**Background**

Builders of assembly and clamping machines want an electric linear actuator to replace air and hydraulic cylinders. It is a rod-type roller screw actuator with its own servo motor, hung on a pin at the rear. The load runs on its own guides and puts no side load on the rod, but its spherical joint cannot stop the rod from turning.

**Goals**

- Stroke 76 mm at up to 212 mm/s.
- Thrust 1.6 kN continuous, 3.2 kN peak, 5.5 kN static, push or pull.
- Hung on its pin in 25 °C air, keep up 1.6 kN at a mean speed of 50 mm/s.
- Axial play between rod and body at most 0.1 mm.
- Hold 1.6 kN when power fails, and know its position when power returns.
- Survive running on to either end at 40 mm/s under rated thrust.

**Constraints**

- Frame 57 mm square; overall length retracted at most 380 mm; mass at most 3.2 kg.
- Rear mount: a 12.7 mm pin through the customer's 19.05 mm thick eye.
- Rod end: 3/8-24 UNF male thread, at least 16 mm long.
- Front: a locating diameter of 38.1 mm, 2 mm long, for a splash shield.
- One side: two 1/4-20 UNC threads 25.4 mm apart, for a cable bracket.
- Supply: 460 V three-phase from a servo drive, 24 V for auxiliaries. The customer's cables end in M23 couplings, 8-way for power and 12-way for feedback. They plug in from above and must stay at least 75 mm above the body's underside, clear of a rail. Sockets reach at most 120 mm above it.
- IP65; every metal housing earthed.
- 1,000 a year. A premium product: performance comes before price.
- The maker builds electromechanical drives. It has general machining, gear cutting, cylindrical grinding, winding and assembly, but no thread grinder. Suppliers cover castings, forgings, profiles, sheet metal, pressings, mouldings, heat treatment and plating.

## Design

**Design decisions**

1. **A fine lead turns a small motor into 1.6 kN.** I take 2.54 mm a turn. Full speed is then 212 × 60 / 2.54 = 5,000 rpm. At 80 per cent efficiency, rated thrust takes 1,600 × 2.54 / (2π × 0.8) = 810 N mm; with drag I allow 0.9 N m. A plain sliding screw at 30 per cent would need 2.2 N m, too much for a motor in this frame.

2. **The motor goes round the screw.** Behind the screw, the winding alone would add 50 mm to a 344 mm actuator, and 394 mm breaks the limit. Beside it, a second body breaks the 57 mm frame. So the rotor is a steel tube with magnets outside and thread inside, and the rod's inner end travels in it.

3. **Threaded rollers carry the rod.** Balls at this lead would have to be smaller than 2.54 mm and need a return path in the rod's head. Eight rollers need none. Pitch diameters are 14.4 mm (rod), 3.6 mm (rollers) and 21.6 mm (tube). Rod and tube have four starts of 0.635 mm pitch; each roller has one of the opposite hand. Teeth of module 0.3 at both ends, 48 on the rod and 12 on a roller, keep the rollers in step. Two bronze carriers space them and take no thrust.

4. **The threads are nitrided, not ground.** Without a thread grinder, a quench after threading would leave distortion that we cannot remove. Rod, rollers and tube are 16MnCr5, threaded in the tempered state and then nitrided. The rollers are graded in 0.005 mm steps and the set is lapped in. Flank play is 0.04 mm per mesh, so 0.08 mm over two.

5. **Thrust stays at the front.** Two opposed 7005 angular-contact bearings sit side by side. When the rod pushes, the load runs through the locknut and bearings to a shoulder in the case. When it pulls, it runs through the tube's collar and bearings to the face plate and tie rods. A shim sets the nip. The rear 6001 floats on a wave spring, so heat cannot load it. At 28 mm across it passes the 31.4 mm stator bore with the rotor.

6. **The rod must not turn, yet must seal.** A key or square rod has edges that a lip cannot follow. Four shallow grooves of 2.5 mm radius run on keys in the bronze nose bushing, and a moulded double lip follows them. Rated reaction is 0.81 N m / (4 × 6 mm) = 34 N per key.

7. **Four tie rods clamp five housings.** The case wall is 2.5 mm at its flats, too thin for end screws. M5 rods lie in the case's open corner channels and screw about 10 mm into the face plate. Drawn to 2.5 kN each, they clamp with 10 kN, so 5.5 kN of pull does not open a joint. Housings are aluminium for mass.

8. **The rear fork straddles the customer's eye.** The gap is 19.2 mm and the lugs are 9.45 mm thick. The section beside the eyes is 4 × 7.55 × 9.45 = 285 mm², so 5.5 kN gives 19 MPa. Bronze bushes take the pin.

9. **Nine teeth, eight poles.** This pairing gives 72 small cogging steps a turn. The stator is nine separate T segments, wound in the open and keyed into a ring. Each is 80 laminations of 0.5 mm. I estimate 0.99 N m hot at 0.82 A and 1.9 N m peak. Peak thrust takes 1.62 N m plus drag.

10. **Holding and position.** A spring-set brake gives 2.2 N m; 1.6 kN back-drives with at most 1,600 × 2.54 / (2π) = 647 N mm, or 0.65 N m. The stroke takes 30 turns, so the encoder is a multi-turn absolute one. A spring tether lets it float with its shaft.

11. **End stops that do not jam.** Rubber bumpers end the stroke 1 mm beyond each end. At the rear the rod lands on a 7 mm pip of a bronze pad that turns with the rotor, so the screw backs off freely.

12. **Connectors stand on risers.** Straight on the housings, the couplings could sit as low as 71.5 and 74.3 mm. Risers of 12.5 and 12.7 mm lift them to at least 84 and 88 mm. The front riser also covers the earth screw.

13. **Wires and earth.** Feedback has its own connector, away from the winding. Power leads loop round a moulded guard that keeps them off the rotor. The brake plugs in through the end cap's wall, so no lead is trapped at that joint. Anodising insulates, so a spring pin bonds each housing joint.

**Making, at 1,000 a year**

- Case: extruded 6063, which gives the channels and grooves for nothing; then bored from both ends.
- Other housings and risers: turned or milled 6061, since the volume does not call for casting tools.
- Rod, rollers and tube: turned, threaded and nitrided; rod and roller teeth hobbed. The rod's shank, the rollers' journals and the tube's seats are then ground.
- Nose bushing: turned and broached bronze. Carriers, pad and clevis bushes: turned bronze.
- Stub shaft, locknut, stop collars: turned 42CrMo4.
- Laminations, 720,000 a year: stamped and baked into blocks.
- Insulators, 18,000 a year, and the lead guard: injection moulded, with draft.
- Rod seal moulded; bumpers and riser gasket die-cut.
- Tie rods: drawn 23MnB4 wire, threaded at both ends and zinc plated.
- Bought: bearings, brake, encoder, connectors, magnets, wire, seals, fasteners.

**Assembly and service**

1. Wind the segments, bond them into the case and pot them.
2. Fix the earth lug and front riser, plug in the motor, and insert the guard.
3. Build the rotor with its bearings and enter it from the front.
4. Time the rollers on the rod, grease the set and screw it into the tube.
5. Fit shim, face plate and nose bushing.
6. Fit end cap, brake, encoder housing, encoder and clevis.
7. Run in the tie rods and tighten the nuts crosswise.
8. Lock the rotor on one phase and store the encoder offset. Test earth bond and insulation.

Regreasing means taking off the face plate.

**Check against the brief**

- Stroke: met, 76.2 mm for 76.
- Speed: 5,000 rpm; voltage reserve under load to be tested.
- Thrust, continuous and peak: motor estimates exceed demand; to be tested.
- Static 5.5 kN: rod 107 MPa at its 8.1 mm relief, tube about 70 MPa at the locknut thread, clevis 19 MPa, tie rods at most (2,500 + 5,500 / 4) / 14.2 = 273 MPa when cold. The warm aluminium body stretches them further: that has to be worked out, and the wire's strength class set to suit. Roller contacts and bearing rating to be calculated, then tested.
- Duty: estimated at 60 mm/s mean for 50; to be tested. Full thrust at full speed is not continuous.
- Play: 0.08 mm in the threads by the nominal sizes; key play and lapping add to it, so to be tested on each set; one above 0.1 mm needs larger rollers.
- Holding 1.6 kN: met, 3.4 times. At 5.5 kN, 2.22 N m without friction, the brake relies on screw friction. This stays open: measure the back-driving torque, or fit a stronger brake.
- Position after power loss: met; absolute encoder, over all 30 turns.
- End stops: designed for 50 mm/s, 40 asked; peak force to be worked out, then tested. At full speed only the drive's limits protect them.
- Frame, length, mass: met; 57 mm, 344 mm of 380, 2.77 kg of 3.2. The connector pad and risers stand above the square.
- Couplings and sockets: met; 84 mm at the lowest (least 75), 107 mm at the top (most 120).
- Pin, rod thread, front diameter, side threads: met; 12.7 mm pin and 19.2 mm gap, 18.7 mm of thread, 38.1 × 2 mm, two 1/4-20 at 25.4 mm.
- Supply and connectors: met for the 460 V winding, 24 V brake, 8 and 12 pins. The encoder also needs 7 to 12 V from the drive's feedback port, which the brief does not list; the buyer has yet to confirm it.
- IP65 and earth bond: to be tested. There is no breather, and a stroke displaces 9.2 cm³ that the seals must bear; if they cannot, a membrane vent must be added.
- Cost: not costed.

The nitrided threads are the main risk. Skin hardness and depth need checking on the first lot, and screw life needs a test.

design.py (build123d, millimetres) builds the pieces and their assembly, and ends with product, the parts list, where each made piece names the folder of its shop programs. Its other words: bodies: what moves as one, the first standing still; joins: how the copies of a body hold; joints: a tree, each at 0 in the pose drawn; stops: copies that meet at the end of a range; couples: gears, screws, belts and cables; cables: drawn only; order: each copy with the way it comes from, and how far; show: about six seconds of the product at work; stands: false if it is held, hung or bolted down; mounted: what a wall, door or bench holds; carries: the load of its use; yearly: how many are made in a year; spec: the ratings, loads, sizes and flows of such a product; drives: what moves each axis; tools: tool points with their payload. Part 1 of 3:

FILE: design.py
"""Electric rod actuator: a servo motor whose rotor is the nut of an inverted planetary roller screw."""
from itertools import pairwise
from math import acos, asin, atan2, cos, degrees, pi, radians, sin, sqrt, tan

from build123d import *


# Pieces on the long axis are drawn along their own z, which points to the rear; their y is up.
# Turned outlines are rows of (diameter, z) or (diameter, z, chamfer), from front to rear.

# ---- frame, and the stations along the axis from the face plate's front
FRAME = 57
AXIS_Z = FRAME / 2
PLATE_T, CASE_L, CAP_L, HOUSING_L, BASE_L = 11, 128, 46.5, 49.5, 25
Y_CAP = PLATE_T + CASE_L
Y_HOUSING = Y_CAP + CAP_L
Y_CLEVIS = Y_HOUSING + HOUSING_L
Y_REAR = Y_CLEVIS + BASE_L
PLATE_R, BODY_R, EDGE = 3, 4, 0.3
TIE_PITCH, TIE_D, TIE_HOLE = 45.8, 5, 5.5  # on a 64.7 circle
TIE_L, TIE_THREAD, Y_TIE = 266, 12, 1
TIES = [(i * TIE_PITCH / 2, j * TIE_PITCH / 2) for i, j in ((1, 1), (-1, 1), (-1, -1), (1, -1))]
WASHER_T, COUNTERSINK = 1, 0.4

# ---- spigots and their O-rings
BORE, SPIGOT_L, SPIGOT_PLAY, CLEVIS_PLAY, RECESS = 51, 5.5, 0.04, 0.12, 46
CORD, GLAND_W, GLAND_DEEP, GLAND_AT = 1.5, 2, 1.2, 1.5
DOWEL, DOWEL_D, DOWEL_L, DOWEL_DEEP = (16.3, -24.3), 3, 10, 5.5  # a spring pin across each joint clocks the two housings and carries the earth
JOINTS = (PLATE_T, Y_CAP, Y_HOUSING, Y_CLEVIS)

# ---- roller screw
STROKE, OVERRUN, LEAD, STARTS, ROLLERS = 76.2, 1, 2.54, 4, 8  # the stops lie one overrun past each end of the stroke
PITCH = LEAD / STARTS
MODULE, PRESSURE_ANGLE, BACKLASH, ROLLER_TEETH = 0.3, 25, 0.03, 12
ROLLER_PD = MODULE * ROLLER_TEETH
SCREW_PD = STARTS * ROLLER_PD
ORBIT_D = SCREW_PD + ROLLER_PD
NUT_PD = ORBIT_D + ROLLER_PD
CREST, ROOT, FLANK_PLAY = 0.11, 0.14, 0.01  # 90 degree thread, over and under its pitch line
CROWN_R = ROLLER_PD / sqrt(2)  # the rollers' flanks are arcs about their axis, and touch in mid-flank
ROD_TEETH = STARTS * ROLLER_TEETH
GEAR_W, NECK_W, ROLLER_L, ROLLER_NECK, ROD_NECK = 3.8, 2, 28, 2.8, 13.5
JOURNAL_D, JOURNAL_L, JOURNAL_HOLE = 1.96, 2.4, 2
CARRIER_D, CARRIER_T, CARRIER_PLAY, VENT_R = 21.1, 2.5, 0.1, 8.8
CLIP_GROOVE, CLIP_W, CLIP_T, CLIP_D = 12.04, 0.76, 0.64, 14.3  # spiral ring for a 1/2 inch shaft

# ---- end stops
# They take the peak thrust, and a run-on at 50 mm/s under rated thrust; at speed the drive's limits keep the rod off them.
BUMPER_D, BUMPER_BORE, BUMPER_T, BUMPER_NIP = 20, 12.4, 3, 0.1  # 90 Shore A, stretched on: it gives 0.8 at 1.6 kN and 1.2 at 3.2 kN
SLEEVE_D, SLEEVE_L, STOP_LAND, STOP_GAP, STOP_T, CLIP_ROOM = 14, CARRIER_T + 2 * CARRIER_PLAY, 16, 0.7, 2, 15.4
STOP_L = SLEEVE_L + STOP_GAP + STOP_T
BUTTON_D, BUTTON_T, PIP_D, STEM_L = 22.4, 3, 7, 1.2  # thrust pad: the rod bears on its small pip, so that the screw never locks there

# ---- nose
PILOT_D, PILOT_L, BOSS_D, BOSS_L = 38.1, 2, 35, 9
HEAD_D, HEAD_L, CROWN_D, SLOT_W, SLOT_DEEP, SLOT_ANGLE = 25.4, 9, 22.6, 5.5, 3, -20
SINK_D, SINK_DEEP = 26.5, 1
Y_NOSE = -BOSS_L + SINK_DEEP - HEAD_L
LAND_D, LAND_L, NOSE_THREAD, NOSE_PITCH, NOSE_L = 23, 8, 20, 1, 24
KEY_RELIEF_D, KEY_RELIEF_L = 13.2, 2  # the keys end early, and stay off the grooves' ends however far the bumper gives
STEP_D, STEP_AT = 22, 4.2  # the O-ring's land is smaller, so that the ring passes the set screw's hole untouched
WIPER_D, WIPER_ROOM, WIPER_GRIP, WIPER_NIP = 19, 4, 0.2, 0.2  # its groove; how far it presses on the rod and the groove's floor, and between the walls
WIPER_T, LIP_L, LIP_LAND, LIP_LIFT, LIP_BACK, LIP_ROOT, CUP_D = WIPER_ROOM + WIPER_NIP, 1.4, 0.25, 0.3, 14, 15, 17
Y_LOCK, LOCK_L = -5.3, 5  # set screw under the boss

# ---- rod
ROD_D, ROD_PLAY, Y_TIP, ROD_ANGLE = 12.7, 0.06, -46, 50
END_D, END_PITCH, END_L = 9.525, 25.4 / 24, 20.7  # 3/8-24 UNF
FLATS_D, FLATS_AF, FLATS_L = 11.1, 9.55, 5.1
SPLINES, SPLINE_R, SPLINE_FLOOR, SPLINE_PLAY, SPLINE_ANGLE = 4, 2.5, 5.6, 0.04, 45  # round grooves, which a lip can follow
GUIDE_ANGLE = ROD_ANGLE + SPLINE_ANGLE
Y_BUMPER = Y_NOSE + NOSE_L + OVERRUN + STROKE
Y_CLIP = Y_BUMPER + BUMPER_T
Y_ROLLER = Y_CLIP + STOP_L
Y_REAR_CLIP = Y_ROLLER + ROLLER_L + STOP_L - CLIP_W
Y_BUTTON = Y_ROLLER + 57 * PITCH
Y_STUB = Y_BUTTON + BUTTON_T + BUMPER_T - BUMPER_NIP
ROD_L, CENTRE_D, CENTRE_DEEP = 173, 2.3, 2
PIP_H = Y_BUTTON - OVERRUN - Y_TIP - ROD_L
SPLINE_END = Y_BUMPER + 1.2 - Y_TIP  # at full depth
SCREW_Z = Y_ROLLER - Y_TIP

# ---- rotor
THRUST_BORE, THRUST_D, THRUST_W = 25, 47, 12  # 7005
TAIL_BORE, TAIL_BEARING_D, TAIL_W = 12, 28, 8  # 6001
Y_THRUST = PLATE_T + SPIGOT_L
SHIM_BORE, SHIM_T = 37, 0.5  # DIN 988, picked so that the face plate nips the outer rings by 0.03
Y_PLATE_END = Y_THRUST - SHIM_T
Y_COLLAR = Y_THRUST + 2 * THRUST_W
Y_TUBE, TUBE_D, COLLAR_D, COLLAR_L, LEDGE_D = 9.5, 26, 30, 3, 27.5
PLUG_D, PLUG_L, PLUG_PRESS, FLANGE_T, CROSS_PIN, CROSS_PIN_L, CROSS_PIN_Z = 22.5, 9, 0.03, 1.5, 4, 26, 4
TUBE_L = Y_STUB + PLUG_L - Y_TUBE
NUT_MAJOR, NUT_MINOR, NUT_MOUTH, NUT_LEADS, SEAT_FIT = NUT_PD + 2 * ROOT, 21.4, 22, 46, 0.01
NUT_TO = Y_BUTTON - Y_TUBE
NUT_FROM = NUT_TO - NUT_LEADS * LEAD
LOCKNUT_D, LOCKNUT_T, LOCKNUT_PITCH, LOCKNUT_SLOT = 34, 6.5, 0.75, (5, 3, 2.6)
LOCKNUT_SCREW_Z, LOCKNUT_SCREW_ANGLE, LOCKNUT_SCREW_L = 2.6, 45, 4
POLES, MAGNET_T, MAGNET_ARC, MAGNET_L, BAND_T = 8, 2, 44.8, 42, 0.3  # the arcs close the ring, and so space each other
SPRING_GAP, SEAL_D, SEAL_W = 1.5, 20, 5
Y_TAIL = Y_CAP + 7
WALL_T, SHAFT_HOLE = 24, 14
Y_BRAKE = Y_CAP + WALL_T
HUB_BORE, HUB_AF, HUB_L, KEY_W, KEY_L, KEY_SEAT = 10, 17, 9, 3, 8, 1.8  # key DIN 6885 A
HUB_GROOVE, HUB_CLIP_W = 9.6, 1.1  # DIN 471
SENSOR_BORE, Y_SENSOR_SEAT, Y_STUB_END = 8, 200, 210

# ---- stator
SEGMENTS, SHEETS, SHEET_T, Y_STACK = 9, 80, 0.5, 52
STACK_L = SHEETS * SHEET_T
STATOR_BORE, STATOR_PLAY, SEAT_D, SHOULDER_D, SHOULDER_L = 31.4, 0.06, 48.5, 42, 5
TOOTH_W, SHOE_X, YOKE_X, SHOE_ARC, PEG_X, PEG_D = 5, 17, 21.6, 34, 22.6, 1.6
TONGUE_AT, TONGUE_D, TONGUE_PLAY = 24.2, 1, 0.08  # each segment keys into the next
FILM, BOBBIN_T, END_BUILD, CHEEK_W, COIL_GAP = 0.2, 1, 4, (11, 14), 0.4
Y_COIL_FRONT, Y_COIL_END, COIL_R = Y_STACK - BOBBIN_T - END_BUILD, Y_STACK + STACK_L + BOBBIN_T + END_BUILD, (SHOE_X + YOKE_X) / 2
SEPARATOR_T, SEPARATOR_TO = 0.38, 22.7
SWITCH, END_TURN_R = (5.6, 14, 2.8), 20.2  # switches and sockets lie flat on the rear end turns
SWITCH_COILS, MOTOR_COIL, SENSE_COIL = (1, 4, 7), 5, 2
WAY_PITCH, SOCKET_W, SOCKET_L, SOCKET_WALL, WAY_PLUG_L, WAY_PLUG_IN = 3, 5.2, 8, 0.8, 12, 5.5
Y_MAGNET = Y_STACK + (STACK_L - MAGNET_L) / 2

# ---- lead guard
GUARD_BORE, GUARD_D, GUARD_PILOT, GUARD_PILOT_L, GUARD_T, GUARD_PLAY, GUARD_DRAFT, GUARD_ROOT = 30, 33.6, 32.2, 2, 1.6, 0.1, 0.6, 0.5
Y_GUARD = Y_CAP - SPIGOT_L - GUARD_PLAY  # its flange's back

# ---- brake and encoder
BRAKE_D, BRAKE_BODY, BRAKE_GAP, ARMATURE_T, DISC_T, BRAKE_PLATE_T = 42, 17.4, 0.1, 3.5, 3.5, 3
DISC_Z = BRAKE_BODY + BRAKE_GAP + ARMATURE_T
BRAKE_L = DISC_Z + DISC_T + BRAKE_PLATE_T
Y_HUB = Y_BRAKE + DISC_Z + 0.5  # behind the armature, which covers both poles
BRAKE_SCREW_R, BRAKE_COIL, SPRING_POCKET = 18.3, (23, 32, 4), (3.2, 12)
BRAKE_SPRING_D, BRAKE_WIRE, BRAKE_PLATE_BORE = 3, 0.6, 21  # each spring has 14 active coils, and is 15.5 long when free
DISC_D, LINING_BORE, LINING_RISE = 31, 23, 0.2  # only the friction linings on the disc's rim bear
BRAKE_ANGLES = (60, 180, 300)
WEB_FROM, WEB_TO, WEB_HOLE, TETHER_R, TETHER_T = 10, 14, 16, 21, 0.4
TETHER_LIFT, TETHER_W, TETHER_FOOT = 1, 3, 6  # only the tether's feet touch the web, so that the encoder floats with its shaft
Y_ENCODER, ENCODER_D, ENCODER_L, ENCODER_CAP = Y_HOUSING + WEB_TO, 36, 34, 14
WIRE_HOLE, WIRE_R, WIRE_ANGLE, WIRE_D = 5.5, 20, 240, 1.2  # the brake's socket reaches through the end cap's wall
STALK_D, STALK_TAB, BRAKE_PLUG, BRAKE_PIN_D, BRAKE_PIN_L = 5, (4.6, 8, 1.2), (5, 6, 6), 3.6, 5
POCKET_R, POCKET_W, POCKET_ARC, POCKET_DEEP = 21, 8, 50, 7  # room for the brake's plug and its leads
BRAKE_BLOCK, BLOCK_ANGLE, BLOCK_Z = (3.8, 5, 4), 150, 1  # where the leads leave the brake

# ---- case section: one quarter, from the side flat to the top flat, as (x, y, corner radius)
CASE_AF, CHANNEL = 56, 19.3
CASE_QUARTER = [(CASE_AF / 2, 8.2, 0.4), (26.8, 8.4, 0.4), (26.8, 10, 0.4), (27.7, 10.3, 0.4), (27.4, 13, 0.4), (25.2, 13, 0.6), (25.2, 14.8, 0.6),
                (27, 14.8, 0.4), (26.1, CHANNEL, 1), (CHANNEL, CHANNEL, 3.6), (CHANNEL, CASE_AF / 2, 1.8)]
LABEL, Y_LABEL = (33, 60, 0.1), 44

# ---- rear housings
SIDE_PITCH, SIDE_Z, SIDE_D, SIDE_DEEP = 25.4, 4.5, 6.35, 7  # 1/4-20 UNC
PAD_W, PAD_H, PAD_R = 42.6, 10.3, 3
NOTCH_PITCH, NOTCH_W, NOTCH_DEEP, NOTCH_L = 31.8, 1.5, 1.2, 2
COVER_DEEP = 15
PIN_Z, PIN_D, LUG_R, FORK_W, LUG_ROOT = 47.5, 12.7, 15.5, 38.1, 1.5
FORK_GAP, EYE_D = 19.2, 15.9

# ---- risers: width and length, height, screw pattern, screw, counterbore and its depth, and the depth of the connector's bore
POWER_RISER = dict(size=(36.6, 32), h=12.5, screws=(30.2, 18.6), d=2.5, sink=(4.8, 4.5), turn=0, y=120.5, bore=7)
SIGNAL_RISER = dict(size=(38, 40.5), h=12.7, screws=(25.4, 26.8), d=3, sink=(6, 4), turn=14, y=208.2, bore=12.7)
RISER_BORE, GASKET_GAP = 17, 1
GASKET_T, SPACER_D = 1.5, 6  # the screws draw the riser down on four spacers, and the foam is squeezed by a third
LINER_BORE, POWER_LINER, SIGNAL_LINER = 15, 4, 26
PORT_D, PORT_BORE, PORT_LINER = 14, 12, 4
EARTH_X, EARTH_ROOM, EARTH_ROOM_H = 10.6, 7.1, 6  # the earth screw stands in the case, in a pocket of the front riser
LUG_T, LUG_L, LUG_W, LUG_H, EARTH_WASHER_T = 0.8, 6.1, 2.6, 4, 0.4
FACE_RING, FACE_GROOVE = 17.8, (2, 1.15)  # an oval round port and pocket
CLEARANCE = {2.5: 2.9, 3: 3.4}
Z_POWER, Z_SIGNAL = AXIS_Z + CASE_AF / 2, FRAME + PAD_H + GASKET_GAP

# ---- M23 x 1 flange receptacles: height, body diameter and top, O-ring height, top of the thread
M23, FLANGE, FLANGE_HOLES, FLANGE_H, SOCKET_D, SKIRT_L, PIN_TAIL = 23, 25, 19.8, 2.7, 20, 3, 6
BARREL_L, BARREL_WALL, BARREL_SUNK = 4, 0.3, 3  # the power insert shrouds its contacts' crimp barrels, and only insulated wire leaves it
POWER_PLUG = dict(h=33, body=(25, 15), ring=18.6, thread=28)
SIGNAL_PLUG = dict(h=26, body=(24, 7), ring=11.8, thread=25)
FLUTE_D, FLUTE_FLOOR, KEYWAY, SHELL_RIB = 16, 11.3, (3.2, 0.4), 2.4
POWER_PINS = [(-4.5, -2.5), (0, -5), (4.5, -2.5), (0, 1)]  # U, V, W, earth
BRAKE_PINS = [(-5.2, 2.6), (-2.2, 5.4), (2.2, 5.4), (5.2, 2.6)]  # two for the brake, two for the thermal switches


def polar(r, angle):
    return r * cos(radians(angle)), r * sin(radians(angle))


BRAKE_SCREWS = [polar(BRAKE_SCREW_R, a) for a in BRAKE_ANGLES]
BRAKE_SPRINGS = [polar(BRAKE_SCREW_R, a + step) for a in BRAKE_ANGLES for step in (30, 60, 90)]
TETHER_FEET = [(-TETHER_R, 0), (TETHER_R, 0)]
SIGNAL_PINS = [polar(6, 40 * k + 10) for k in range(9)] + [polar(2.3, 120 * k + 90) for k in range(3)]


def spigot(play=SPIGOT_PLAY):
    """A housing's spigot, ahead of z = 0."""
    return [(BORE - play, -SPIGOT_L, 0.5), (BORE - play, 0)]


SPIGOT_GLAND = (BORE - 2 * GLAND_DEEP, -GLAND_AT - GLAND_W, GLAND_W)  # grooves are (diameter, z, width)

PLATE_FRONT = [(BOSS_D, -BOSS_L, 1.2), (BOSS_D, -PILOT_L), (PILOT_D, -PILOT_L, EDGE), (PILOT_D, 0)]
PLATE_SPIGOT = [(THRUST_D - SPIGOT_PLAY, PLATE_T), (THRUST_D - SPIGOT_PLAY, Y_PLATE_END, 0.5)]
PLATE_GLAND = (THRUST_D - 2 * GLAND_DEEP, PLATE_T + GLAND_AT, GLAND_W)
Y_STEP, Y_NOSE_THREAD, Y_NUT_ROOM, NUT_ROOM = Y_NOSE + HEAD_L + STEP_AT + 0.1, 1, 7, 41
PLATE_SEAT = [(SINK_D, -BOSS_L, EDGE), (SINK_D, SINK_DEEP - BOSS_L), (LAND_D, SINK_DEEP - BOSS_L, 0.2), (LAND_D, Y_STEP), (STEP_D, Y_STEP + 0.7),
              (STEP_D, Y_NOSE_THREAD)]
PLATE_ROOM = [(NUT_ROOM, Y_NUT_ROOM), (NUT_ROOM, Y_PLATE_END, EDGE)]

NOSE_OUTSIDE = [(CROWN_D, 0, EDGE), (CROWN_D, 1), (HEAD_D - 1, 1.6), (HEAD_D - 1, SLOT_DEEP + 0.6), (HEAD_D, SLOT_DEEP + 2.5), (HEAD_D, HEAD_L, EDGE),
                (LAND_D - SPIGOT_PLAY, HEAD_L), (LAND_D - SPIGOT_PLAY, HEAD_L + STEP_AT, EDGE), (STEP_D - SPIGOT_PLAY, HEAD_L + STEP_AT),
                (STEP_D - SPIGOT_PLAY, HEAD_L + LAND_L, EDGE), (NOSE_THREAD, HEAD_L + LAND_L), (NOSE_THREAD, NOSE_L, 0.7)]
NOSE_GLAND = (STEP_D - 2 * GLAND_DEEP, HEAD_L + 5, GLAND_W)
NOSE_RELIEF = (NOSE_THREAD - 1.6, HEAD_L + LAND_L, 1.6)
NOSE_MOUTH, WIPER_Z = 15, 4
WIPER_GROOVE = (WIPER_D, WIPER_Z, WIPER_ROOM)
NOSE_INSIDE = [(NOSE_MOUTH, 0, EDGE), (NOSE_MOUTH, WIPER_Z + WIPER_ROOM + 0.5)]
KEY_RELIEF = [(KEY_RELIEF_D, NOSE_L - KEY_RELIEF_L), (KEY_RELIEF_D, NOSE_L, 0.2)]
WIPER_LIPS = [(-WIPER_GRIP, 0), (-WIPER_GRIP, LIP_LAND), (LIP_LIFT, LIP_L)]  # (room to the rod, z)
WIPER_LIPS += [(room, WIPER_T - z) for room, z in WIPER_LIPS[::-1]]

CASE_FRONT = [(THRUST_D, 0, 0.8), (THRUST_D, Y_COLLAR - PLATE_T), (SHOULDER_D, Y_COLLAR - PLATE_T)]
CASE_REAR = [(SHOULDER_D, Y_COLLAR + SHOULDER_L - PLATE_T), (SEAT_D, Y_COLLAR + SHOULDER_L - PLATE_T), (SEAT_D, Y_STACK - PLATE_T), (BORE, Y_STACK - PLATE_T), (BORE, CASE_L, 0.8)]

SPRING_SEAT = Y_TAIL - Y_CAP + TAIL_W + SPRING_GAP
SEAL_SEAT = SPRING_SEAT + 0.5 + SEAL_W
CAP_FRONT = [(RECESS, -SPIGOT_L, EDGE), (RECESS, 0), (TAIL_BEARING_D, 0, 0.5), (TAIL_BEARING_D, SPRING_SEAT), (SEAL_D, SPRING_SEAT, 0.5), (SEAL_D, SEAL_SEAT), (SHAFT_HOLE, SEAL_SEAT)]
CAP_REAR = [(SHAFT_HOLE, WALL_T), (BORE, WALL_T), (BORE, CAP_L, 0.8)]
HOUSING_FRONT = [(RECESS, -SPIGOT_L, EDGE), (RECESS, WEB_FROM), (WEB_HOLE, WEB_FROM)]
HOUSING_REAR = [(WEB_HOLE, WEB_TO), (BORE, WEB_TO), (BORE, HOUSING_L, 0.8)]
CLEVIS_FRONT = [(RECESS, -SPIGOT_L, EDGE), (RECESS, COVER_DEEP)]
BUSH_L = (FORK_W - FORK_GAP) / 2
BUSH_OUTSIDE = [(EYE_D + 0.04, 0, EDGE), (EYE_D + 0.04, BUSH_L, EDGE)]
BUSH_INSIDE = [(PIN_D + 0.06, 0, EDGE), (PIN_D + 0.06, BUSH_L, EDGE)]  # for a 1/2 inch pin; pressing in closes it by 0.025

COLLAR_Z = Y_COLLAR - Y_TUBE
SEAT_Z = Y_THRUST - Y_TUBE
TUBE_OUTSIDE = [(THRUST_BORE, 0, 0.5), (THRUST_BORE, SEAT_Z + 1), (THRUST_BORE + SEAT_FIT, SEAT_Z + 2), (THRUST_BORE + SEAT_FIT, COLLAR_Z), (COLLAR_D, COLLAR_Z, EDGE), (COLLAR_D, COLLAR_Z + COLLAR_L), (LEDGE_D, COLLAR_Z + COLLAR_L + 3),
                (LEDGE_D, Y_MAGNET - Y_TUBE), (TUBE_D, Y_MAGNET - Y_TUBE), (TUBE_D, TUBE_L, EDGE)]
UNDERCUT_D, UNDERCUT_R = 24.6, 0.5  # run-out for the grinding wheel
TUBE_UNDERCUT = [(TUBE_D, COLLAR_Z - 4), (UNDERCUT_D, COLLAR_Z - 1.4), (UNDERCUT_D, COLLAR_Z)]
TUBE_FRONT = [(NUT_MOUTH, 0, EDGE), (NUT_MOUTH, NUT_FROM), (NUT_MINOR, NUT_FROM)]
TUBE_REAR = [(NUT_MINOR, NUT_TO), (PLUG_D, NUT_TO), (PLUG_D, TUBE_L, EDGE)]
LOCKNUT_OUTSIDE = [(LOCKNUT_D, 0, 0.5), (LOCKNUT_D, LOCKNUT_T - 1.5), (COLLAR_D, LOCKNUT_T)]
LOCKNUT_INSIDE = [(THRUST_BORE, 0), (THRUST_BORE, LOCKNUT_T)]

STUB_L, TAIL_Z, ABUTMENT_D = Y_STUB_END - Y_STUB, Y_TAIL - Y_STUB, 15.5
STUB_OUTSIDE = [(PLUG_D + PLUG_PRESS, 0, 0.5), (PLUG_D + PLUG_PRESS, PLUG_L), (TUBE_D, PLUG_L), (TUBE_D, PLUG_L + FLANGE_T, EDGE), (ABUTMENT_D, PLUG_L + FLANGE_T),
                (ABUTMENT_D, TAIL_Z, EDGE), (TAIL_BORE + SEAT_FIT, TAIL_Z), (TAIL_BORE + SEAT_FIT, TAIL_Z + TAIL_W), (TAIL_BORE - 0.05, TAIL_Z + TAIL_W + 1),
                (TAIL_BORE - 0.05, Y_HUB - Y_STUB, 0.5), (HUB_BORE - 0.02, Y_HUB - Y_STUB), (HUB_BORE - 0.02, Y_SENSOR_SEAT - Y_STUB, EDGE),
                (SENSOR_BORE - 0.02, Y_SENSOR_SEAT - Y_STUB), (SENSOR_BORE - 0.02, STUB_L, 0.5)]
STUB_GROOVE = (HUB_GROOVE, Y_HUB + HUB_L - Y_STUB, HUB_CLIP_W)
KEY_Z = Y_HUB + HUB_L / 2 - Y_STUB

ROLLER_D, SCREW_D, ROD_GEAR_D = ROLLER_PD + 2 * CREST, SCREW_PD + 2 * CREST, SCREW_PD + 2 * MODULE
GEARS = (0, ROLLER_L - GEAR_W)
ROLLER_PHASE = -PITCH / 2 / ROLLER_TEETH  # times the thread to the teeth
NECKS = (GEAR_W, ROLLER_L - GEAR_W - NECK_W)
ROLLER_OUTSIDE = [(JOURNAL_D, -JOURNAL_L, 0.2), (JOURNAL_D, 0), (ROLLER_D, 0), (ROLLER_D, ROLLER_L), (JOURNAL_D, ROLLER_L), (JOURNAL_D, ROLLER_L + JOURNAL_L, 0.2)]
ROLLER_GROOVES = [(ROLLER_NECK, z, NECK_W) for z in NECKS]
ROD_OUTSIDE = [(END_D, 0, 0.8), (END_D, END_L), (FLATS_D, END_L, EDGE), (FLATS_D, END_L + FLATS_L), (ROD_D, END_L + FLATS_L, 0.5), (ROD_D, SCREW_Z),
               (ROD_GEAR_D, SCREW_Z), (ROD_GEAR_D, SCREW_Z + GEAR_W), (SCREW_D, SCREW_Z + GEAR_W), (SCREW_D, SCREW_Z + GEARS[1]), (ROD_GEAR_D, SCREW_Z + GEARS[1]),
               (ROD_GEAR_D, SCREW_Z + ROLLER_L), (ROD_D, SCREW_Z + ROLLER_L), (ROD_D, ROD_L, EDGE)]
END_RELIEF = (8.1, END_L - 2, 2)
ROD_NECKS = [(ROD_NECK, SCREW_Z + z, NECK_W) for z in NECKS]
ROD_CLIPS = [(CLIP_GROOVE, y - Y_TIP, CLIP_W) for y in (Y_CLIP, Y_REAR_CLIP)]
CARRIER_OUTSIDE = [(CARRIER_D, 0), (CARRIER_D, CARRIER_T)]
CARRIER_INSIDE = [(SLEEVE_D + ROD_PLAY, 0, 0.2), (SLEEVE_D + ROD_PLAY, CARRIER_T, 0.2)]
CARRIER_VENTS = [polar(VENT_R, 360 * (k + 0.5) / ROLLERS) for k in range(ROLLERS)]
STOP_OUTSIDE = [(SLEEVE_D, 0), (SLEEVE_D, SLEEVE_L), (STOP_LAND, SLEEVE_L), (STOP_LAND, STOP_L - STOP_T), (BUMPER_D, STOP_L - STOP_T, EDGE), (BUMPER_D, STOP_L, EDGE)]
STOP_INSIDE = [(ROD_D + ROD_PLAY / 2, 0, 0.2), (ROD_D + ROD_PLAY / 2, STOP_L - CLIP_W), (CLIP_ROOM, STOP_L - CLIP_W), (CLIP_ROOM, STOP_L)]
BUTTON_OUTSIDE = [(PIP_D, -PIP_H, 0.2), (PIP_D, 0), (BUTTON_D, 0, 0.2), (BUTTON_D, BUTTON_T, EDGE), (ROD_D, BUTTON_T), (ROD_D, BUTTON_T + STEM_L, EDGE)]

GUARD_L = Y_GUARD - Y_COIL_END
GUARD_TAPER = 2 * tan(radians(GUARD_DRAFT))
GUARD_OUTSIDE = [(GUARD_PILOT, -GUARD_PILOT_L, EDGE), (GUARD_PILOT, 0), (GUARD_D, 0), (GUARD_D + GUARD_TAPER * GUARD_L, GUARD_L - GUARD_T),
                 (BORE - 2 * GUARD_PLAY, GUARD_L - GUARD_T, EDGE), (BORE - 2 * GUARD_PLAY, GUARD_L)]
GUARD_INSIDE = [(GUARD_BORE, -GUARD_PILOT_L), (GUARD_BORE + GUARD_TAPER * (GUARD_L + GUARD_PILOT_L), GUARD_L)]
STALK_L = Y_BRAKE - POCKET_DEEP - Y_GUARD


# ---------------------------------------------------------------- sketches
def chamfered(rows, inside=False):
    """The rows as (diameter, z) points, with each chamfer drawn; a chamfer at an end runs to the end face."""
    points, face = [], 1 if inside else -1
    for k, (d, z, *cut) in enumerate(rows):
        if not cut:
            points.append((d, z))
            continue
        for near in (k - 1, k + 1):
            to_d, to_z = rows[near][:2] if 0 <= near < len(rows) else (d + face, z)
            run = sqrt(((to_d - d) / 2) ** 2 + (to_z - z) ** 2)
            points.append((d + (to_d - d) * cut[0] / run, z + (to_z - z) * cut[0] / run))
    return points


def half_section(outside, inside=None):
    """Half a turned section, solid to the axis unless it has an inside."""
    outer = chamfered(outside)
    inner = chamfered(inside, True) if inside else [(0, outer[0][1]), (0, outer[-1][1])]
    with BuildSketch(Plane.XZ) as sketch:
        Polygon(*[(d / 2, z) for d, z in inner + outer[::-1]], align=None)
    return sketch.sketch


def hollow(rows):
    """Half the section of the room that a bore takes."""
    return half_section(chamfered(rows, True))


def groove(d, z, width, deep=2):
    return half_section([(d + 2 * deep, z), (d + 2 * deep, z + width)], [(d, z), (d, z + width)])


def ring(outer, inner, z=0):
    with BuildSketch(Plane.XY.offset(z)) as sketch:
        Circle(outer / 2)
        Circle(inner / 2, mode=Mode.SUBTRACT)
    return sketch.sketch


def circles(d, centres, plane=Plane.XY):
    with BuildSketch(plane) as sketch:
        with Locations(*centres):
            Circle(d / 2)
    return sketch.sketch


def grid(width, length, turn=0):
    """The four corners of a hole pattern."""
    c, s = polar(1, turn)
    return [(x * c - y * s, x * s + y * c) for x, y in ((i * width / 2, j * length / 2) for i, j in ((1, 1), (-1, 1), (-1, -1), (1, -1)))]


def rounded(corners):
    """A closed outline from (x, y, corner radius)."""
    with BuildSketch() as sketch:
        with BuildLine():
            FilletPolyline(*[c[:2] for c in corners], radius=[c[2] for c in corners], close=True)
        make_face()
    return sketch.sketch


def square(r):
    return [(x, y, r) for x, y in grid(FRAME, FRAME)]


def case_corners():
    half = CASE_QUARTER + [(-x, y, r) for x, y, r in CASE_QUARTER[::-1]]
    return half + [(-x, -y, r) for x, y, r in half]


def housing_corners():
    f, w = FRAME / 2, PAD_W / 2
    side = [(f, -f, BODY_R), (f, f, BODY_R), (w, f, PAD_R), (w, f + PAD_H, 0)]
    return side + [(-x, y, r) for x, y, r in side[::-1]]


def spline(grow):
    """The rod's grooved section, grown all round."""
    with BuildSketch() as sketch:
        Circle(ROD_D / 2 + grow)
        with PolarLocations(SPLINE_FLOOR + SPLINE_R, SPLINES):
            Circle(SPLINE_R - grow, mode=Mode.SUBTRACT)
    return sketch.sketch


def oval(width, z=0):
    """Round the power port and the earth screw."""
    with BuildSketch(Plane.XY.offset(z)) as sketch:
        with Locations((EARTH_ROOM / 2, 0)):
            SlotCenterToCenter(EARTH_ROOM, width)
    return sketch.sketch


def keyed(width, length, z=0):
    """A plug's section, with two corners cut so that it goes in one way only."""
    with BuildSketch(Plane.XY.offset(z)) as sketch:
        Rectangle(width, length)
        chamfer(sketch.vertices().group_by(Axis.X)[-1], 1)
    return sketch.sketch


def tooth_gaps(teeth, z):
    """The gaps of an involute gear with a tooth on +x."""
    pitch = MODULE * teeth / 2
    base = pitch * cos(radians(PRESSURE_ANGLE))
    involute = lambda r: tan(acos(min(base / r, 1))) - acos(min(base / r, 1))
    half = lambda r: (pi * MODULE / 4 + BACKLASH / 2) / pitch + involute(r) - involute(pitch)
    flank = [(r * cos(half(r)), r * sin(half(r))) for r in (pitch - 1.25 * MODULE, pitch, pitch + 1.2 * MODULE)]
    other = [(x, -y) for x, y in flank]
    gap = Face(Wire([Edge.make_three_point_arc(*flank), Edge.make_line(flank[2], other[2]), Edge.make_three_point_arc(*other), Edge.make_line(other[0], flank[0])]))
    return [Pos(0, 0, z) * Rot(0, 0, 360 * (k + 0.5) / teeth) * gap for k in range(teeth)]


def thread_groove(pitch_d, lead, z, turns, inside=False, crown=None):
    """One start of the 90 degree thread, as the room it takes; it lies at z on +x, and a negative lead is left-handed. Crown: the radius of arched flanks."""
    half, out = lambda h: PITCH / 4 + FLANK_PLAY + h + (sqrt(2) * h * h / crown if crown else 0), -1 if inside else 1
    spot = lambda h, side: (pitch_d / 2 + out * h, 0, z + side * half(h))
    corners = [spot(h, side) for h, side in ((-ROOT, -1), (CREST + 0.02, -1), (CREST + 0.02, 1), (-ROOT, 1))]
    rails = [Edge.make_helix(abs(lead), abs(lead) / 3, r, center=(0, 0, h), lefthand=lead < 0) for r, _, h in corners]
    if crown:
        a, b, c, d = corners
        end = Face(Wire([Edge.make_three_point_arc(a, spot(0, -1), b), Edge.make_line(b, c), Edge.make_three_point_arc(c, spot(0, 1), d), Edge.make_line(d, a)]))
        walls = Solid.sweep(end, rails[0], is_frenet=True).faces().sort_by(SortBy.AREA)
        walls = [face for face in walls if face.geom_type != GeomType.PLANE]
    else:
        end = Face(Wire.make_polygon(corners))
        walls = [Face.make_surface_from_curves(a, b) for a, b in zip(rails, rails[1:] + rails[:1])]
    third = lambda k: Pos(0, 0, k * abs(lead) / 3) * Rot(0, 0, 120 * k * lead / abs(lead))
    return Solid(Shell([end, third(3 * turns) * end] + [third(k) * wall for k in range(3 * turns) for wall in walls]))


def threaded_bore(blank):
    """The tube with its four starts in place of its plain bore: one lead is cut, and its faces are patterned along the bore."""
    start = thread_groove(NUT_PD, LEAD, -LEAD * (1 + 10 / 360), 3, inside=True)
    one_lead = make_ring(TUBE_D, NUT_MINOR, LEAD).cut(*[Rot(0, 0, 360 * k / STARTS - 10) * start for k in range(STARTS)])
    front, rear = one_lead.faces().filter_by(GeomType.PLANE).sort_by(Axis.Z)
    flanks = [face for face in one_lead.faces() if face.bounding_box(optimal=False).size.X < TUBE_D - 1]
    plain = lambda face: face.bounding_box().size.X < PLUG_D + 0.1 and NUT_FROM - 0.1 < face.center().Z < NUT_TO + 0.1
    shoulder = lambda end, d, k: Pos(0, 0, NUT_FROM + k * LEAD) * Face(Wire.make_circle(d / 2, Plane.XY.offset(end.center().Z)), end.inner_wires())
    return Solid(Shell([face for face in blank.faces() if not plain(face)] + [shoulder(front, NUT_MOUTH, 0), shoulder(rear, PLUG_D, NUT_LEADS - 1)]
                       + [Pos(0, 0, NUT_FROM + k * LEAD) * face for k in range(NUT_LEADS) for face in flanks]))


def top_plane(height, z):
    """Looks down on a flat at that height above the axis; its y runs along the axis."""
    return Plane((0, height, z), x_dir=(-1, 0, 0), z_dir=(0, 1, 0))


# ---------------------------------------------------------------- housings
def dowel_hole(z, way):
    """For the spring pin, in a joint face at z, drilled rearward (1) or forward (-1)."""
    with BuildPart() as hole:
        revolve(half_section([(DOWEL_D, z), (DOWEL_D, z + way * DOWEL_DEEP), (0.01, z + way * (DOWEL_DEEP + 0.3 * DOWEL_D))]), Axis.Z)
    return Pos(*DOWEL) * hole.part


def countersink(d):
    with BuildPart() as cone:
        revolve(half_section([(d, -COUNTERSINK), (d + 2 * COUNTERSINK, 0)]), Axis.Z)
    return cone.part


def make_face_plate():
    with BuildPart() as part:
        extrude(rounded(square(PLATE_R)), PLATE_T)
        chamfer(part.edges().group_by(Axis.Z)[0], EDGE)
        revolve(half_section(PLATE_FRONT), Axis.Z)
        revolve(half_section(PLATE_SPIGOT), Axis.Z)
        revolve(groove(*PLATE_GLAND), Axis.Z, mode=Mode.SUBTRACT)
        revolve(hollow(PLATE_SEAT + [(NOSE_THREAD, Y_NOSE_THREAD), (NOSE_THREAD, Y_NUT_ROOM)] + PLATE_ROOM), Axis.Z, mode=Mode.SUBTRACT)
        extrude(circles(TIE_D, TIES), PLATE_T, mode=Mode.SUBTRACT)
        with Locations(*[Pos(x, y) * Rot(180, 0, 0) for x, y in TIES]):
            add(countersink(TIE_D), mode=Mode.SUBTRACT)
        add(dowel_hole(PLATE_T, -1), mode=Mode.SUBTRACT)
        extrude(circles(3, [(0, Y_LOCK)], Plane.XZ), PILOT_D, mode=Mode.SUBTRACT)
    return part.part


POWER_TAP, SIGNAL_TAP, FLANGE_TAP, BRAKE_TAP, SENSOR_TAP = 4.8, 7.5, 6.2, 8.5, 8.5  # thread depths
THREAD_PITCH = {2.5: 0.45, 3: 0.5, 5: 0.8, SIDE_D: 1.27}


def tapped(d, deep):
    """A blind tapped hole below z = 0: the thread, then the rest of the tap drill's hole."""
    core, floor = round(d - THREAD_PITCH[d], 1 if d > 3 else 2), -deep - 1.8 * THREAD_PITCH[d]
    with BuildPart() as hole:
        revolve(half_section([(0.01, floor - 0.3 * core), (core, floor), (core, -deep), (d, -deep), (d, 0)]), Axis.Z)
    return hole.part


def make_case():
    with BuildPart() as part:
        extrude(rounded(case_corners()), CASE_L)
        revolve(hollow(CASE_FRONT + CASE_REAR), Axis.Z, mode=Mode.SUBTRACT)
        top = top_plane(CASE_AF / 2, POWER_RISER["y"] - PLATE_T)
        extrude(circles(PORT_D, [(0, 0)], top), -CASE_AF / 2, mode=Mode.SUBTRACT)
        extrude(circles(3, [(EARTH_X, 0)], top), -CASE_AF / 2, mode=Mode.SUBTRACT)
        with Locations(top), Locations(*grid(*POWER_RISER["screws"])):
            add(tapped(POWER_RISER["d"], POWER_TAP), mode=Mode.SUBTRACT)
        add([dowel_hole(0, 1), dowel_hole(CASE_L, -1)], mode=Mode.SUBTRACT)
    return part.part


def make_end_cap():
    with BuildPart() as part:
        extrude(rounded(square(BODY_R)), CAP_L)
        chamfer(part.edges().filter_by(Axis.Z, reverse=True), EDGE)
        revolve(half_section(spigot()), Axis.Z)
        revolve(groove(*SPIGOT_GLAND), Axis.Z, mode=Mode.SUBTRACT)
        revolve(hollow(CAP_FRONT + CAP_REAR), Axis.Z, mode=Mode.SUBTRACT)
        extrude(circles(TIE_HOLE, TIES), CAP_L, mode=Mode.SUBTRACT)
        extrude(circles(WIRE_HOLE, [polar(WIRE_R, WIRE_ANGLE)]), WALL_T, mode=Mode.SUBTRACT)
        with BuildSketch(Plane.XY.offset(WALL_T)):
            SlotArc(Edge.make_three_point_arc(*[polar(POCKET_R, WIRE_ANGLE + k * POCKET_ARC / 2) for k in (-1, 0, 1)]), POCKET_W)
        extrude(amount=-POCKET_DEEP, mode=Mode.SUBTRACT)
        with Locations(*[(x, y, WALL_T) for x, y in BRAKE_SCREWS]):
            add(tapped(3, BRAKE_TAP), mode=Mode.SUBTRACT)
        with Locations(*[Pos(-FRAME / 2, side * SIDE_PITCH / 2, SIDE_Z) * Rot(0, -90, 0) for side in (-1, 1)]):
            add([tapped(SIDE_D, SIDE_DEEP), countersink(SIDE_D)], mode=Mode.SUBTRACT)
        add([dowel_hole(0, 1), dowel_hole(CAP_L, -1)], mode=Mode.SUBTRACT)
    return part.part


def make_encoder_housing():
    with BuildPart() as part:
        extrude(rounded(housing_corners()), HOUSING_L)
        revolve(half_section(spigot()), Axis.Z)
        revolve(groove(*SPIGOT_GLAND), Axis.Z, mode=Mode.SUBTRACT)
        revolve(hollow(HOUSING_FRONT + HOUSING_REAR), Axis.Z, mode=Mode.SUBTRACT)
        extrude(circles(TIE_HOLE, TIES), HOUSING_L, mode=Mode.SUBTRACT)
        add([dowel_hole(0, 1), dowel_hole(HOUSING_L, -1)], mode=Mode.SUBTRACT)
        extrude(circles(2.5, TETHER_FEET), WEB_TO, mode=Mode.SUBTRACT)
        top = top_plane(FRAME / 2 + PAD_H, SIGNAL_RISER["y"] - Y_HOUSING)
        extrude(circles(RISER_BORE, [(0, 0)], top), -FRAME / 2, mode=Mode.SUBTRACT)
        with Locations(top), Locations(*grid(*SIGNAL_RISER["screws"])):
            add(tapped(SIGNAL_RISER["d"], SIGNAL_TAP), mode=Mode.SUBTRACT)
        with BuildSketch(Plane.XY.offset(HOUSING_L)):  # pry notches at the joint
            with Locations((-FRAME / 2, -NOTCH_PITCH / 2), (-FRAME / 2, NOTCH_PITCH / 2)):
                SlotCenterToCenter(2 * NOTCH_L - NOTCH_W, NOTCH_W)
        extrude(amount=-NOTCH_DEEP, mode=Mode.SUBTRACT)
    return part.part


def make_clevis():
    with BuildPart() as part:
        extrude(rounded(square(BODY_R)), BASE_L)
        revolve(half_section(spigot(CLEVIS_PLAY)), Axis.Z)
        revolve(groove(*SPIGOT_GLAND), Axis.Z, mode=Mode.SUBTRACT)
        revolve(hollow(CLEVIS_FRONT), Axis.Z, mode=Mode.SUBTRACT)
        extrude(circles(TIE_HOLE, TIES), BASE_L, mode=Mode.SUBTRACT)
        add(dowel_hole(0, 1), mode=Mode.SUBTRACT)
        with BuildSketch(Plane.YZ.offset(FORK_GAP / 2), Plane.YZ.offset(-FORK_W / 2)):
            with Locations((0, BASE_L)):
                Rectangle(2 * LUG_R, PIN_Z - BASE_L, align=(Align.CENTER, Align.MIN))
            with Locations((0, PIN_Z)):
                Circle(LUG_R)
                Circle(EYE_D / 2, mode=Mode.SUBTRACT)
        extrude(amount=BUSH_L)
        roots = [e for e in part.edges().filter_by(GeomType.LINE) if abs(e.center().Z - BASE_L) < 0.01 and abs(e.center().X) < FORK_W / 2 + 1 and abs(e.center().Y) < LUG_R + 1]
        fillet(roots, LUG_ROOT)
    return part.part


def make_clevis_bush():
    with BuildPart() as part:
        revolve(half_section(BUSH_OUTSIDE, BUSH_INSIDE), Axis.Z)
    return part.part


def make_tie_rod():
    with BuildPart() as part:
        revolve(half_section([(TIE_D, 0, 0.5), (TIE_D, TIE_L, 0.5)]), Axis.Z)
    return part.part


def riser(size, h, screws, d, sink, turn, bore, **_):
    with BuildPart() as part:
        Box(*size, h, align=(Align.CENTER, Align.CENTER, Align.MIN))
        with Locations((0, 0, h)):
            Hole(RISER_BORE / 2, bore)
            with Locations(*grid(*screws)):
                CounterBoreHole(CLEARANCE[d] / 2, sink[0] / 2, sink[1])
            with Locations(*grid(FLANGE_HOLES, FLANGE_HOLES, turn)):
                add(tapped(2.5, FLANGE_TAP), mode=Mode.SUBTRACT)
    return part.part


def make_power_riser():
    with BuildPart() as part:
        add(riser(**POWER_RISER))
        extrude(oval(PORT_D), EARTH_ROOM_H, mode=Mode.SUBTRACT)
        width, deep = FACE_GROOVE
        extrude(oval(FACE_RING + width) - oval(FACE_RING - width), deep, mode=Mode.SUBTRACT)
    return part.part


def make_signal_riser():
    return riser(**SIGNAL_RISER)


def make_riser_gasket():
    with BuildPart() as part:
        with BuildSketch():
            Rectangle(*SIGNAL_RISER["size"])
            Circle(RISER_BORE / 2, mode=Mode.SUBTRACT)
            with Locations(*grid(*SIGNAL_RISER["screws"])):
                Circle(SPACER_D / 2, mode=Mode.SUBTRACT)
        extrude(amount=GASKET_T)
    return part.part


def make_lead_guard():
    # It shuts the leads and their slack off from the rotor and its grease; the notch holds the brake's socket
    with BuildPart() as part:
        revolve(half_section(GUARD_OUTSIDE, GUARD_INSIDE), Axis.Z)
        fillet(part.edges().filter_by_position(Axis.Z, GUARD_L - GUARD_T - 0.01, GUARD_L - GUARD_T + 0.01).sort_by(SortBy.LENGTH)[0], GUARD_ROOT)
        with BuildSketch(Plane.XY.offset(GUARD_L)):
            with Locations((WIRE_R + STALK_D, 0)):
                SlotCenterToCenter(2 * STALK_D, STALK_D + GUARD_PLAY)
        extrude(amount=-GUARD_T - GUARD_ROOT, mode=Mode.SUBTRACT)
    return part.part


# ---------------------------------------------------------------- rod and roller screw
def make_nose_bushing():
    with BuildPart() as part:
        revolve(half_section(NOSE_OUTSIDE), Axis.Z)
        for cut in (NOSE_GLAND, NOSE_RELIEF):
            revolve(groove(*cut), Axis.Z, mode=Mode.SUBTRACT)
        for bore in (NOSE_INSIDE, KEY_RELIEF):
            revolve(hollow(bore), Axis.Z, mode=Mode.SUBTRACT)
        extrude(circles(WIPER_D, [(0, 0)], Plane.XY.offset(WIPER_Z)), WIPER_ROOM, mode=Mode.SUBTRACT)
        extrude(spline(SPLINE_PLAY), NOSE_L, mode=Mode.SUBTRACT)
        with BuildSketch():
            for angle in (SLOT_ANGLE, SLOT_ANGLE + 90):
                Rectangle(HEAD_D + 2, SLOT_W, rotation=angle)
        extrude(amount=SLOT_DEEP, mode=Mode.SUBTRACT)
    return part.part


def make_wiper():
    # A lip at each end follows the grooved rod: the front one scrapes and keeps water out, the rear one keeps grease in, and pressure in either cup closes its lip.
    # It is set into the bushing on a mandrel of the rod's section, which the keys clock.
    with BuildPart() as room:
        revolve(half_section([(ROD_D + 2 * grow, z) for grow, z in WIPER_LIPS]), Axis.Z)
        with PolarLocations(SPLINE_FLOOR + SPLINE_R, SPLINES):
            add(Solid.revolve(half_section([(2 * (SPLINE_R - grow), z) for grow, z in WIPER_LIPS]).face(), 360, Axis.Z), mode=Mode.SUBTRACT)
    with BuildPart() as part:
        revolve(half_section([(WIPER_D + 2 * WIPER_GRIP, 0), (WIPER_D + 2 * WIPER_GRIP, WIPER_T)]), Axis.Z)
        add(room.part, mode=Mode.SUBTRACT)
        for face, floor in ((0, LIP_L), (WIPER_T, WIPER_T - LIP_L)):
            revolve(half_section([(CUP_D + 0.4, face), (CUP_D, floor)], [(LIP_BACK, face), (LIP_ROOT, floor)]), Axis.Z, mode=Mode.SUBTRACT)
    return part.part


def make_output_rod():
    with BuildPart() as part:
        revolve(half_section(ROD_OUTSIDE), Axis.Z)
        for cut in (END_RELIEF, *ROD_NECKS, *ROD_CLIPS):
            revolve(groove(*cut, deep=1), Axis.Z, mode=Mode.SUBTRACT)
        with BuildSketch(Plane.XY.offset(END_L)):
            with PolarLocations(FLATS_AF / 2, 2, start_angle=90):
                Rectangle(2, ROD_D, align=(Align.MIN, Align.CENTER))
        extrude(amount=FLATS_L, mode=Mode.SUBTRACT)
        with Locations((0, 0, SPLINE_END)), PolarLocations(SPLINE_FLOOR + SPLINE_R, SPLINES, start_angle=SPLINE_ANGLE):
            Cylinder(SPLINE_R, SPLINE_END - END_L, align=(Align.CENTER, Align.CENTER, Align.MAX), mode=Mode.SUBTRACT)
            Sphere(SPLINE_R, mode=Mode.SUBTRACT)
        revolve(half_section([(0.01, ROD_L - CENTRE_DEEP), (CENTRE_D, ROD_L)]), Axis.Z, mode=Mode.SUBTRACT)
        for z in GEARS:
            add([Solid.extrude(gap, (0, 0, GEAR_W + 0.4)) for gap in tooth_gaps(ROD_TEETH, SCREW_Z + z - 0.2)], mode=Mode.SUBTRACT)
        # The four starts run from neck to neck.
        start = thread_groove(SCREW_PD, LEAD, SCREW_Z + 8.5 * PITCH, 7)
        add([Rot(0, 0, 360 * k / STARTS) * start for k in range(STARTS)], mode=Mode.SUBTRACT)
    return part.part


def make_roller():
    with BuildPart() as part:
        revolve(half_section(ROLLER_OUTSIDE), Axis.Z)
        for cut in ROLLER_GROOVES:
            revolve(groove(*cut), Axis.Z, mode=Mode.SUBTRACT)
        # One left-hand start, which runs on across the teeth so that these clear the tube's thread.
        add(thread_groove(ROLLER_PD, -PITCH, ROLLER_PHASE - PITCH, 46, crown=CROWN_R), mode=Mode.SUBTRACT)
        add([Solid.extrude(gap, (0, 0, GEAR_W + 0.4)) for z in GEARS for gap in tooth_gaps(ROLLER_TEETH, z - 0.2)], mode=Mode.SUBTRACT)
    return part.part


def make_carrier():
    # The holes are plain bearings that space the rollers by their journals; no thrust passes through them. The vents between them let air and grease by.
    with BuildPart() as part:
        revolve(half_section(CARRIER_OUTSIDE, CARRIER_INSIDE), Axis.Z)
        with PolarLocations(ORBIT_D / 2, ROLLERS):
            Hole(JOURNAL_HOLE / 2)
        with Locations(*CARRIER_VENTS):
            Hole(JOURNAL_HOLE / 2)
    return part.part


def make_stop_collar():
    # The carrier turns on its sleeve, which butts on the rod's gear; the front one's flange backs the whole bumper
    with BuildPart() as part:
        revolve(half_section(STOP_OUTSIDE, STOP_INSIDE), Axis.Z)
    return part.part

def make_thrust_pad():
    # It turns with the rotor, caught between the end of the tube's thread and the rear bumper
    with BuildPart() as part:
        revolve(half_section(BUTTON_OUTSIDE), Axis.Z)
    return part.part


def make_bumper():
    with BuildPart() as part:
        extrude(ring(BUMPER_D, BUMPER_BORE), BUMPER_T)
    return part.part


# ---------------------------------------------------------------- rotor
def make_rotor_tube():
    # For want of a thread grinder its thread, like those of rod and rollers, is finished in tempered steel and then nitrided, with no quench to warp it
    with BuildPart() as part:
        revolve(half_section(TUBE_OUTSIDE, TUBE_FRONT + TUBE_REAR), Axis.Z)
        revolve(half_section([(TUBE_D, COLLAR_Z)], TUBE_UNDERCUT), Axis.Z, mode=Mode.SUBTRACT)
        fillet(part.edges().filter_by_position(Axis.Z, COLLAR_Z - 0.01, COLLAR_Z + 0.01).filter_by(lambda edge: abs(edge.length - pi * UNDERCUT_D) < 0.01), UNDERCUT_R)
        extrude(circles(CROSS_PIN, [(0, TUBE_L - PLUG_L + CROSS_PIN_Z)], Plane.XZ), TUBE_D, both=True, mode=Mode.SUBTRACT)
    return threaded_bore(part.part)


def make_locknut():
    with BuildPart() as part:
        revolve(half_section(LOCKNUT_OUTSIDE, LOCKNUT_INSIDE), Axis.Z)
        width, radial, deep = LOCKNUT_SLOT
        with BuildSketch():
            with PolarLocations(LOCKNUT_D / 2, 4):
                SlotOverall(2 * radial, width)
        extrude(amount=deep, mode=Mode.SUBTRACT)
        extrude(circles(3, [(0, LOCKNUT_SCREW_Z)], Plane.YZ.rotated((0, 0, LOCKNUT_SCREW_ANGLE))), LOCKNUT_D, mode=Mode.SUBTRACT)
    return part.part


def make_stub_shaft():
    with BuildPart() as part:
        revolve(half_section(STUB_OUTSIDE), Axis.Z)
        revolve(groove(*STUB_GROOVE), Axis.Z, mode=Mode.SUBTRACT)
        extrude(circles(CROSS_PIN, [(0, CROSS_PIN_Z)], Plane.XZ), TUBE_D, both=True, mode=Mode.SUBTRACT)
        with BuildSketch(top_plane(HUB_BORE / 2 - KEY_SEAT, KEY_Z)):
            SlotOverall(KEY_L, KEY_W, rotation=90)
        extrude(amount=KEY_W, mode=Mode.SUBTRACT)
        with Locations((0, 0, STUB_L)):
            add(tapped(3, SENSOR_TAP), mode=Mode.SUBTRACT)
    return part.part


def make_magnet():
    with BuildPart() as part:
        section = half_section([(TUBE_D + 2 * MAGNET_T, 0), (TUBE_D + 2 * MAGNET_T, MAGNET_L)], [(TUBE_D + 0.04, 0, 0.2), (TUBE_D + 0.04, MAGNET_L, 0.2)])
        revolve(section, Axis.Z, MAGNET_ARC)
    return part.part


def make_magnet_band():
    with BuildPart() as part:
        extrude(ring(TUBE_D + 2 * (MAGNET_T + BAND_T), TUBE_D + 2 * MAGNET_T + 0.04), MAGNET_L)
    return part.part


# ---------------------------------------------------------------- stator
def lamination_outline():
    """Half a T segment, from the middle of its pole face to the middle of its back."""
    joint, outer = 180 / SEGMENTS - 0.05, (BORE - STATOR_PLAY) / 2
    return [(STATOR_BORE / 2, 0), polar(STATOR_BORE / 2, SHOE_ARC / 2), polar(STATOR_BORE / 2 + 1, SHOE_ARC / 2), (SHOE_X, TOOTH_W / 2), (YOKE_X, TOOTH_W / 2),
            (YOKE_X, YOKE_X * tan(radians(joint))), polar(outer, joint), (outer, 0)]


def make_lamination():
    half = lamination_outline()
    other = [(x, -y) for x, y in half]
    with BuildPart() as part:
        with BuildSketch():
            with BuildLine():
                ThreePointArc(other[1], half[0], half[1])
                Polyline(*half[1:-1])
                ThreePointArc(half[-2], half[-1], other[-2])
                Polyline(*other[-2:0:-1])
            make_face()
            with Locations((PEG_X, 0)):
                Circle(PEG_D / 2, mode=Mode.SUBTRACT)
            with Locations(polar(TONGUE_AT, 180 / SEGMENTS)):
                Circle(TONGUE_D / 2)
            with Locations(polar(TONGUE_AT, -180 / SEGMENTS)):
                Circle((TONGUE_D + TONGUE_PLAY) / 2, mode=Mode.SUBTRACT)
        extrude(amount=SHEET_T)
    return part.part


def make_insulator():
    inner, outer = SHOE_X + FILM - BOBBIN_T, YOKE_X - FILM
    with BuildPart() as part:
        with BuildSketch():
            with Locations((inner + BOBBIN_T / 2, 0)):
                Rectangle(PEG_X + 1.1 - inner - BOBBIN_T / 2, TOOTH_W + 2 * FILM, align=(Align.MIN, Align.CENTER))
        extrude(amount=BOBBIN_T)
        for x, width in zip((inner, outer), CHEEK_W):
            with BuildSketch():
                with Locations((x, 0)):
                    Rectangle(BOBBIN_T, width, align=(Align.MIN, Align.CENTER))
            extrude(amount=BOBBIN_T + END_BUILD, taper=0.6)
        extrude(circles(PEG_D - 0.1, [(PEG_X, 0)]), -2)
    return part.part


def make_coil():
    # The resin that pots the wound stator is not drawn
    width, length = TOOTH_W + 2 * FILM, STACK_L + 2 * BOBBIN_T
    with BuildPart() as part:
        for x in (SHOE_X + FILM, YOKE_X - FILM):
            build = x * tan(pi / SEGMENTS) - COIL_GAP / 2 / cos(pi / SEGMENTS) - width / 2
            with BuildSketch(Plane.YZ.offset(x)):
                RectangleRounded(width + 2 * build, length + 2 * END_BUILD, build)
        loft()
        Box(2 * BORE, width, length, mode=Mode.SUBTRACT)
    return part.part


def make_phase_separator():
    with BuildPart() as part:
        with Locations((SHOE_X, 0, 0)):
            Box(SEPARATOR_TO - SHOE_X, SEPARATOR_T, Y_COIL_END - Y_COIL_FRONT, align=(Align.MIN, Align.CENTER, Align.MIN))
    return part.part


# ---------------------------------------------------------------- bought parts
def hexagon(af, z=0):
    with BuildSketch(Plane.XY.offset(z)) as sketch:
        RegularPolygon(af / 2, 6, major_radius=False)
    return sketch.sketch


def make_cap_screw(d, length):
    head, key = {2.5: (4.5, 2), 3: (5.5, 2.5)}[d]
    with BuildPart() as part:
        revolve(half_section([(d, -length, 0.12 * d), (d, 0), (head, 0), (head, d, 0.1 * d)]), Axis.Z)
        extrude(hexagon(key, d), -0.55 * d, mode=Mode.SUBTRACT)
    return part.part


def make_set_screw(length):
    with BuildPart() as part:
        revolve(half_section([(3, -length, 0.36), (3, 0)]), Axis.Z)
        extrude(hexagon(1.5), -2, mode=Mode.SUBTRACT)
    return part.part


def make_nut():
    with BuildPart() as part:
        extrude(hexagon(8), 4.7)
        revolve(half_section([(8, 0), (9.4, 0.5), (9.4, 4.2), (8, 4.7)], [(TIE_D, 0), (TIE_D, 4.7)]), Axis.Z, mode=Mode.INTERSECT)
    return part.part


def make_ring(outer, inner, thick):
    with BuildPart() as part:
        extrude(ring(outer, inner), thick)
    return part.part


def make_clip(outer, inner, thick):
    with BuildPart() as part:
        revolve(half_section([(outer, 0), (outer, thick)], [(inner, 0), (inner, thick)]), Axis.Z, 335)
    return part.part


def make_o_ring(bore, cord):
    with BuildPart() as part:
        Torus((bore + cord) / 2, cord / 2)
    return part.part


def make_riser_o_ring():
    with BuildPart() as part:
        path = oval(FACE_RING).face().outer_wire()
        with BuildSketch(Plane(path @ 0, z_dir=path % 0)):
            Circle(CORD / 2)
        sweep(path=path)
    return part.part


def make_spring_pin(size, length):
    """Sold 0.4 over its size; drawn as it sits, a little into the holes that it presses on."""
    d, bore = size + 0.04, 0.6 * size
    with BuildPart() as part:
        revolve(half_section([(d, 0, EDGE), (d, length, EDGE)], [(bore, 0), (bore, length)]), Axis.Z, 350)
    return part.part


def make_key():
    with BuildPart() as part:
        with BuildSketch():
            SlotOverall(KEY_L, KEY_W, rotation=90)
        extrude(amount=KEY_W)
    return part.part


def make_outer_race(bore, outside, width, ball):
    mean = (bore + outside) / 2
    with BuildPart() as part:
        revolve(half_section([(outside, 0, 0.5), (outside, width, 0.5)], [(mean + 0.6 * ball, 0), (mean + 0.6 * ball, width)]), Axis.Z)
        with Locations((0, 0, width / 2)):
            Torus(mean / 2, ball / 2 + 0.02, mode=Mode.SUBTRACT)
    return part.part


def make_inner_race(bore, outside, width, ball, balls):
    mean = (bore + outside) / 2
    with BuildPart() as part:
        revolve(half_section([(mean - 0.6 * ball, 0), (mean - 0.6 * ball, width)], [(bore, 0, 0.4), (bore, width, 0.4)]), Axis.Z)
        with Locations((0, 0, width / 2)), PolarLocations(mean / 2, balls):
            Sphere(ball / 2)
    return part.part


def make_wave_spring():
    """Three waves, drawn a tenth into the bearing that they press."""
    thick, rise = 0.3, SPRING_GAP + 0.1 - 0.3
    wave = lambda d, up: Wire(Edge.make_spline([(*polar(d / 2, a), up + rise * (1 + cos(radians(3 * a))) / 2) for a in range(0, 360, 15)], periodic=True))
    rims = [wave(d, up) for d, up in ((23, 0), (27.4, 0), (27.4, thick), (23, thick))]
    with BuildPart() as part:
        add(Solid(Shell([Face.make_surface_from_curves(a.edge(), b.edge()) for a, b in zip(rims, rims[1:] + rims[:1])])))
    return part.part


def make_shaft_seal():
    with BuildPart() as part:
        revolve(half_section([(SEAL_D, 0, EDGE), (SEAL_D, SEAL_W, EDGE)], [(SEAL_D - 2, 0), (SEAL_D - 2, SEAL_W - 1.2), (TAIL_BORE + 3, SEAL_W - 1.2), (TAIL_BORE + 3, 0.8),
                                                                    (TAIL_BORE + 1, 0.8), (TAIL_BORE - 0.2, 1.6), (TAIL_BORE + 1.4, SEAL_W)]), Axis.Z)
    return part.part
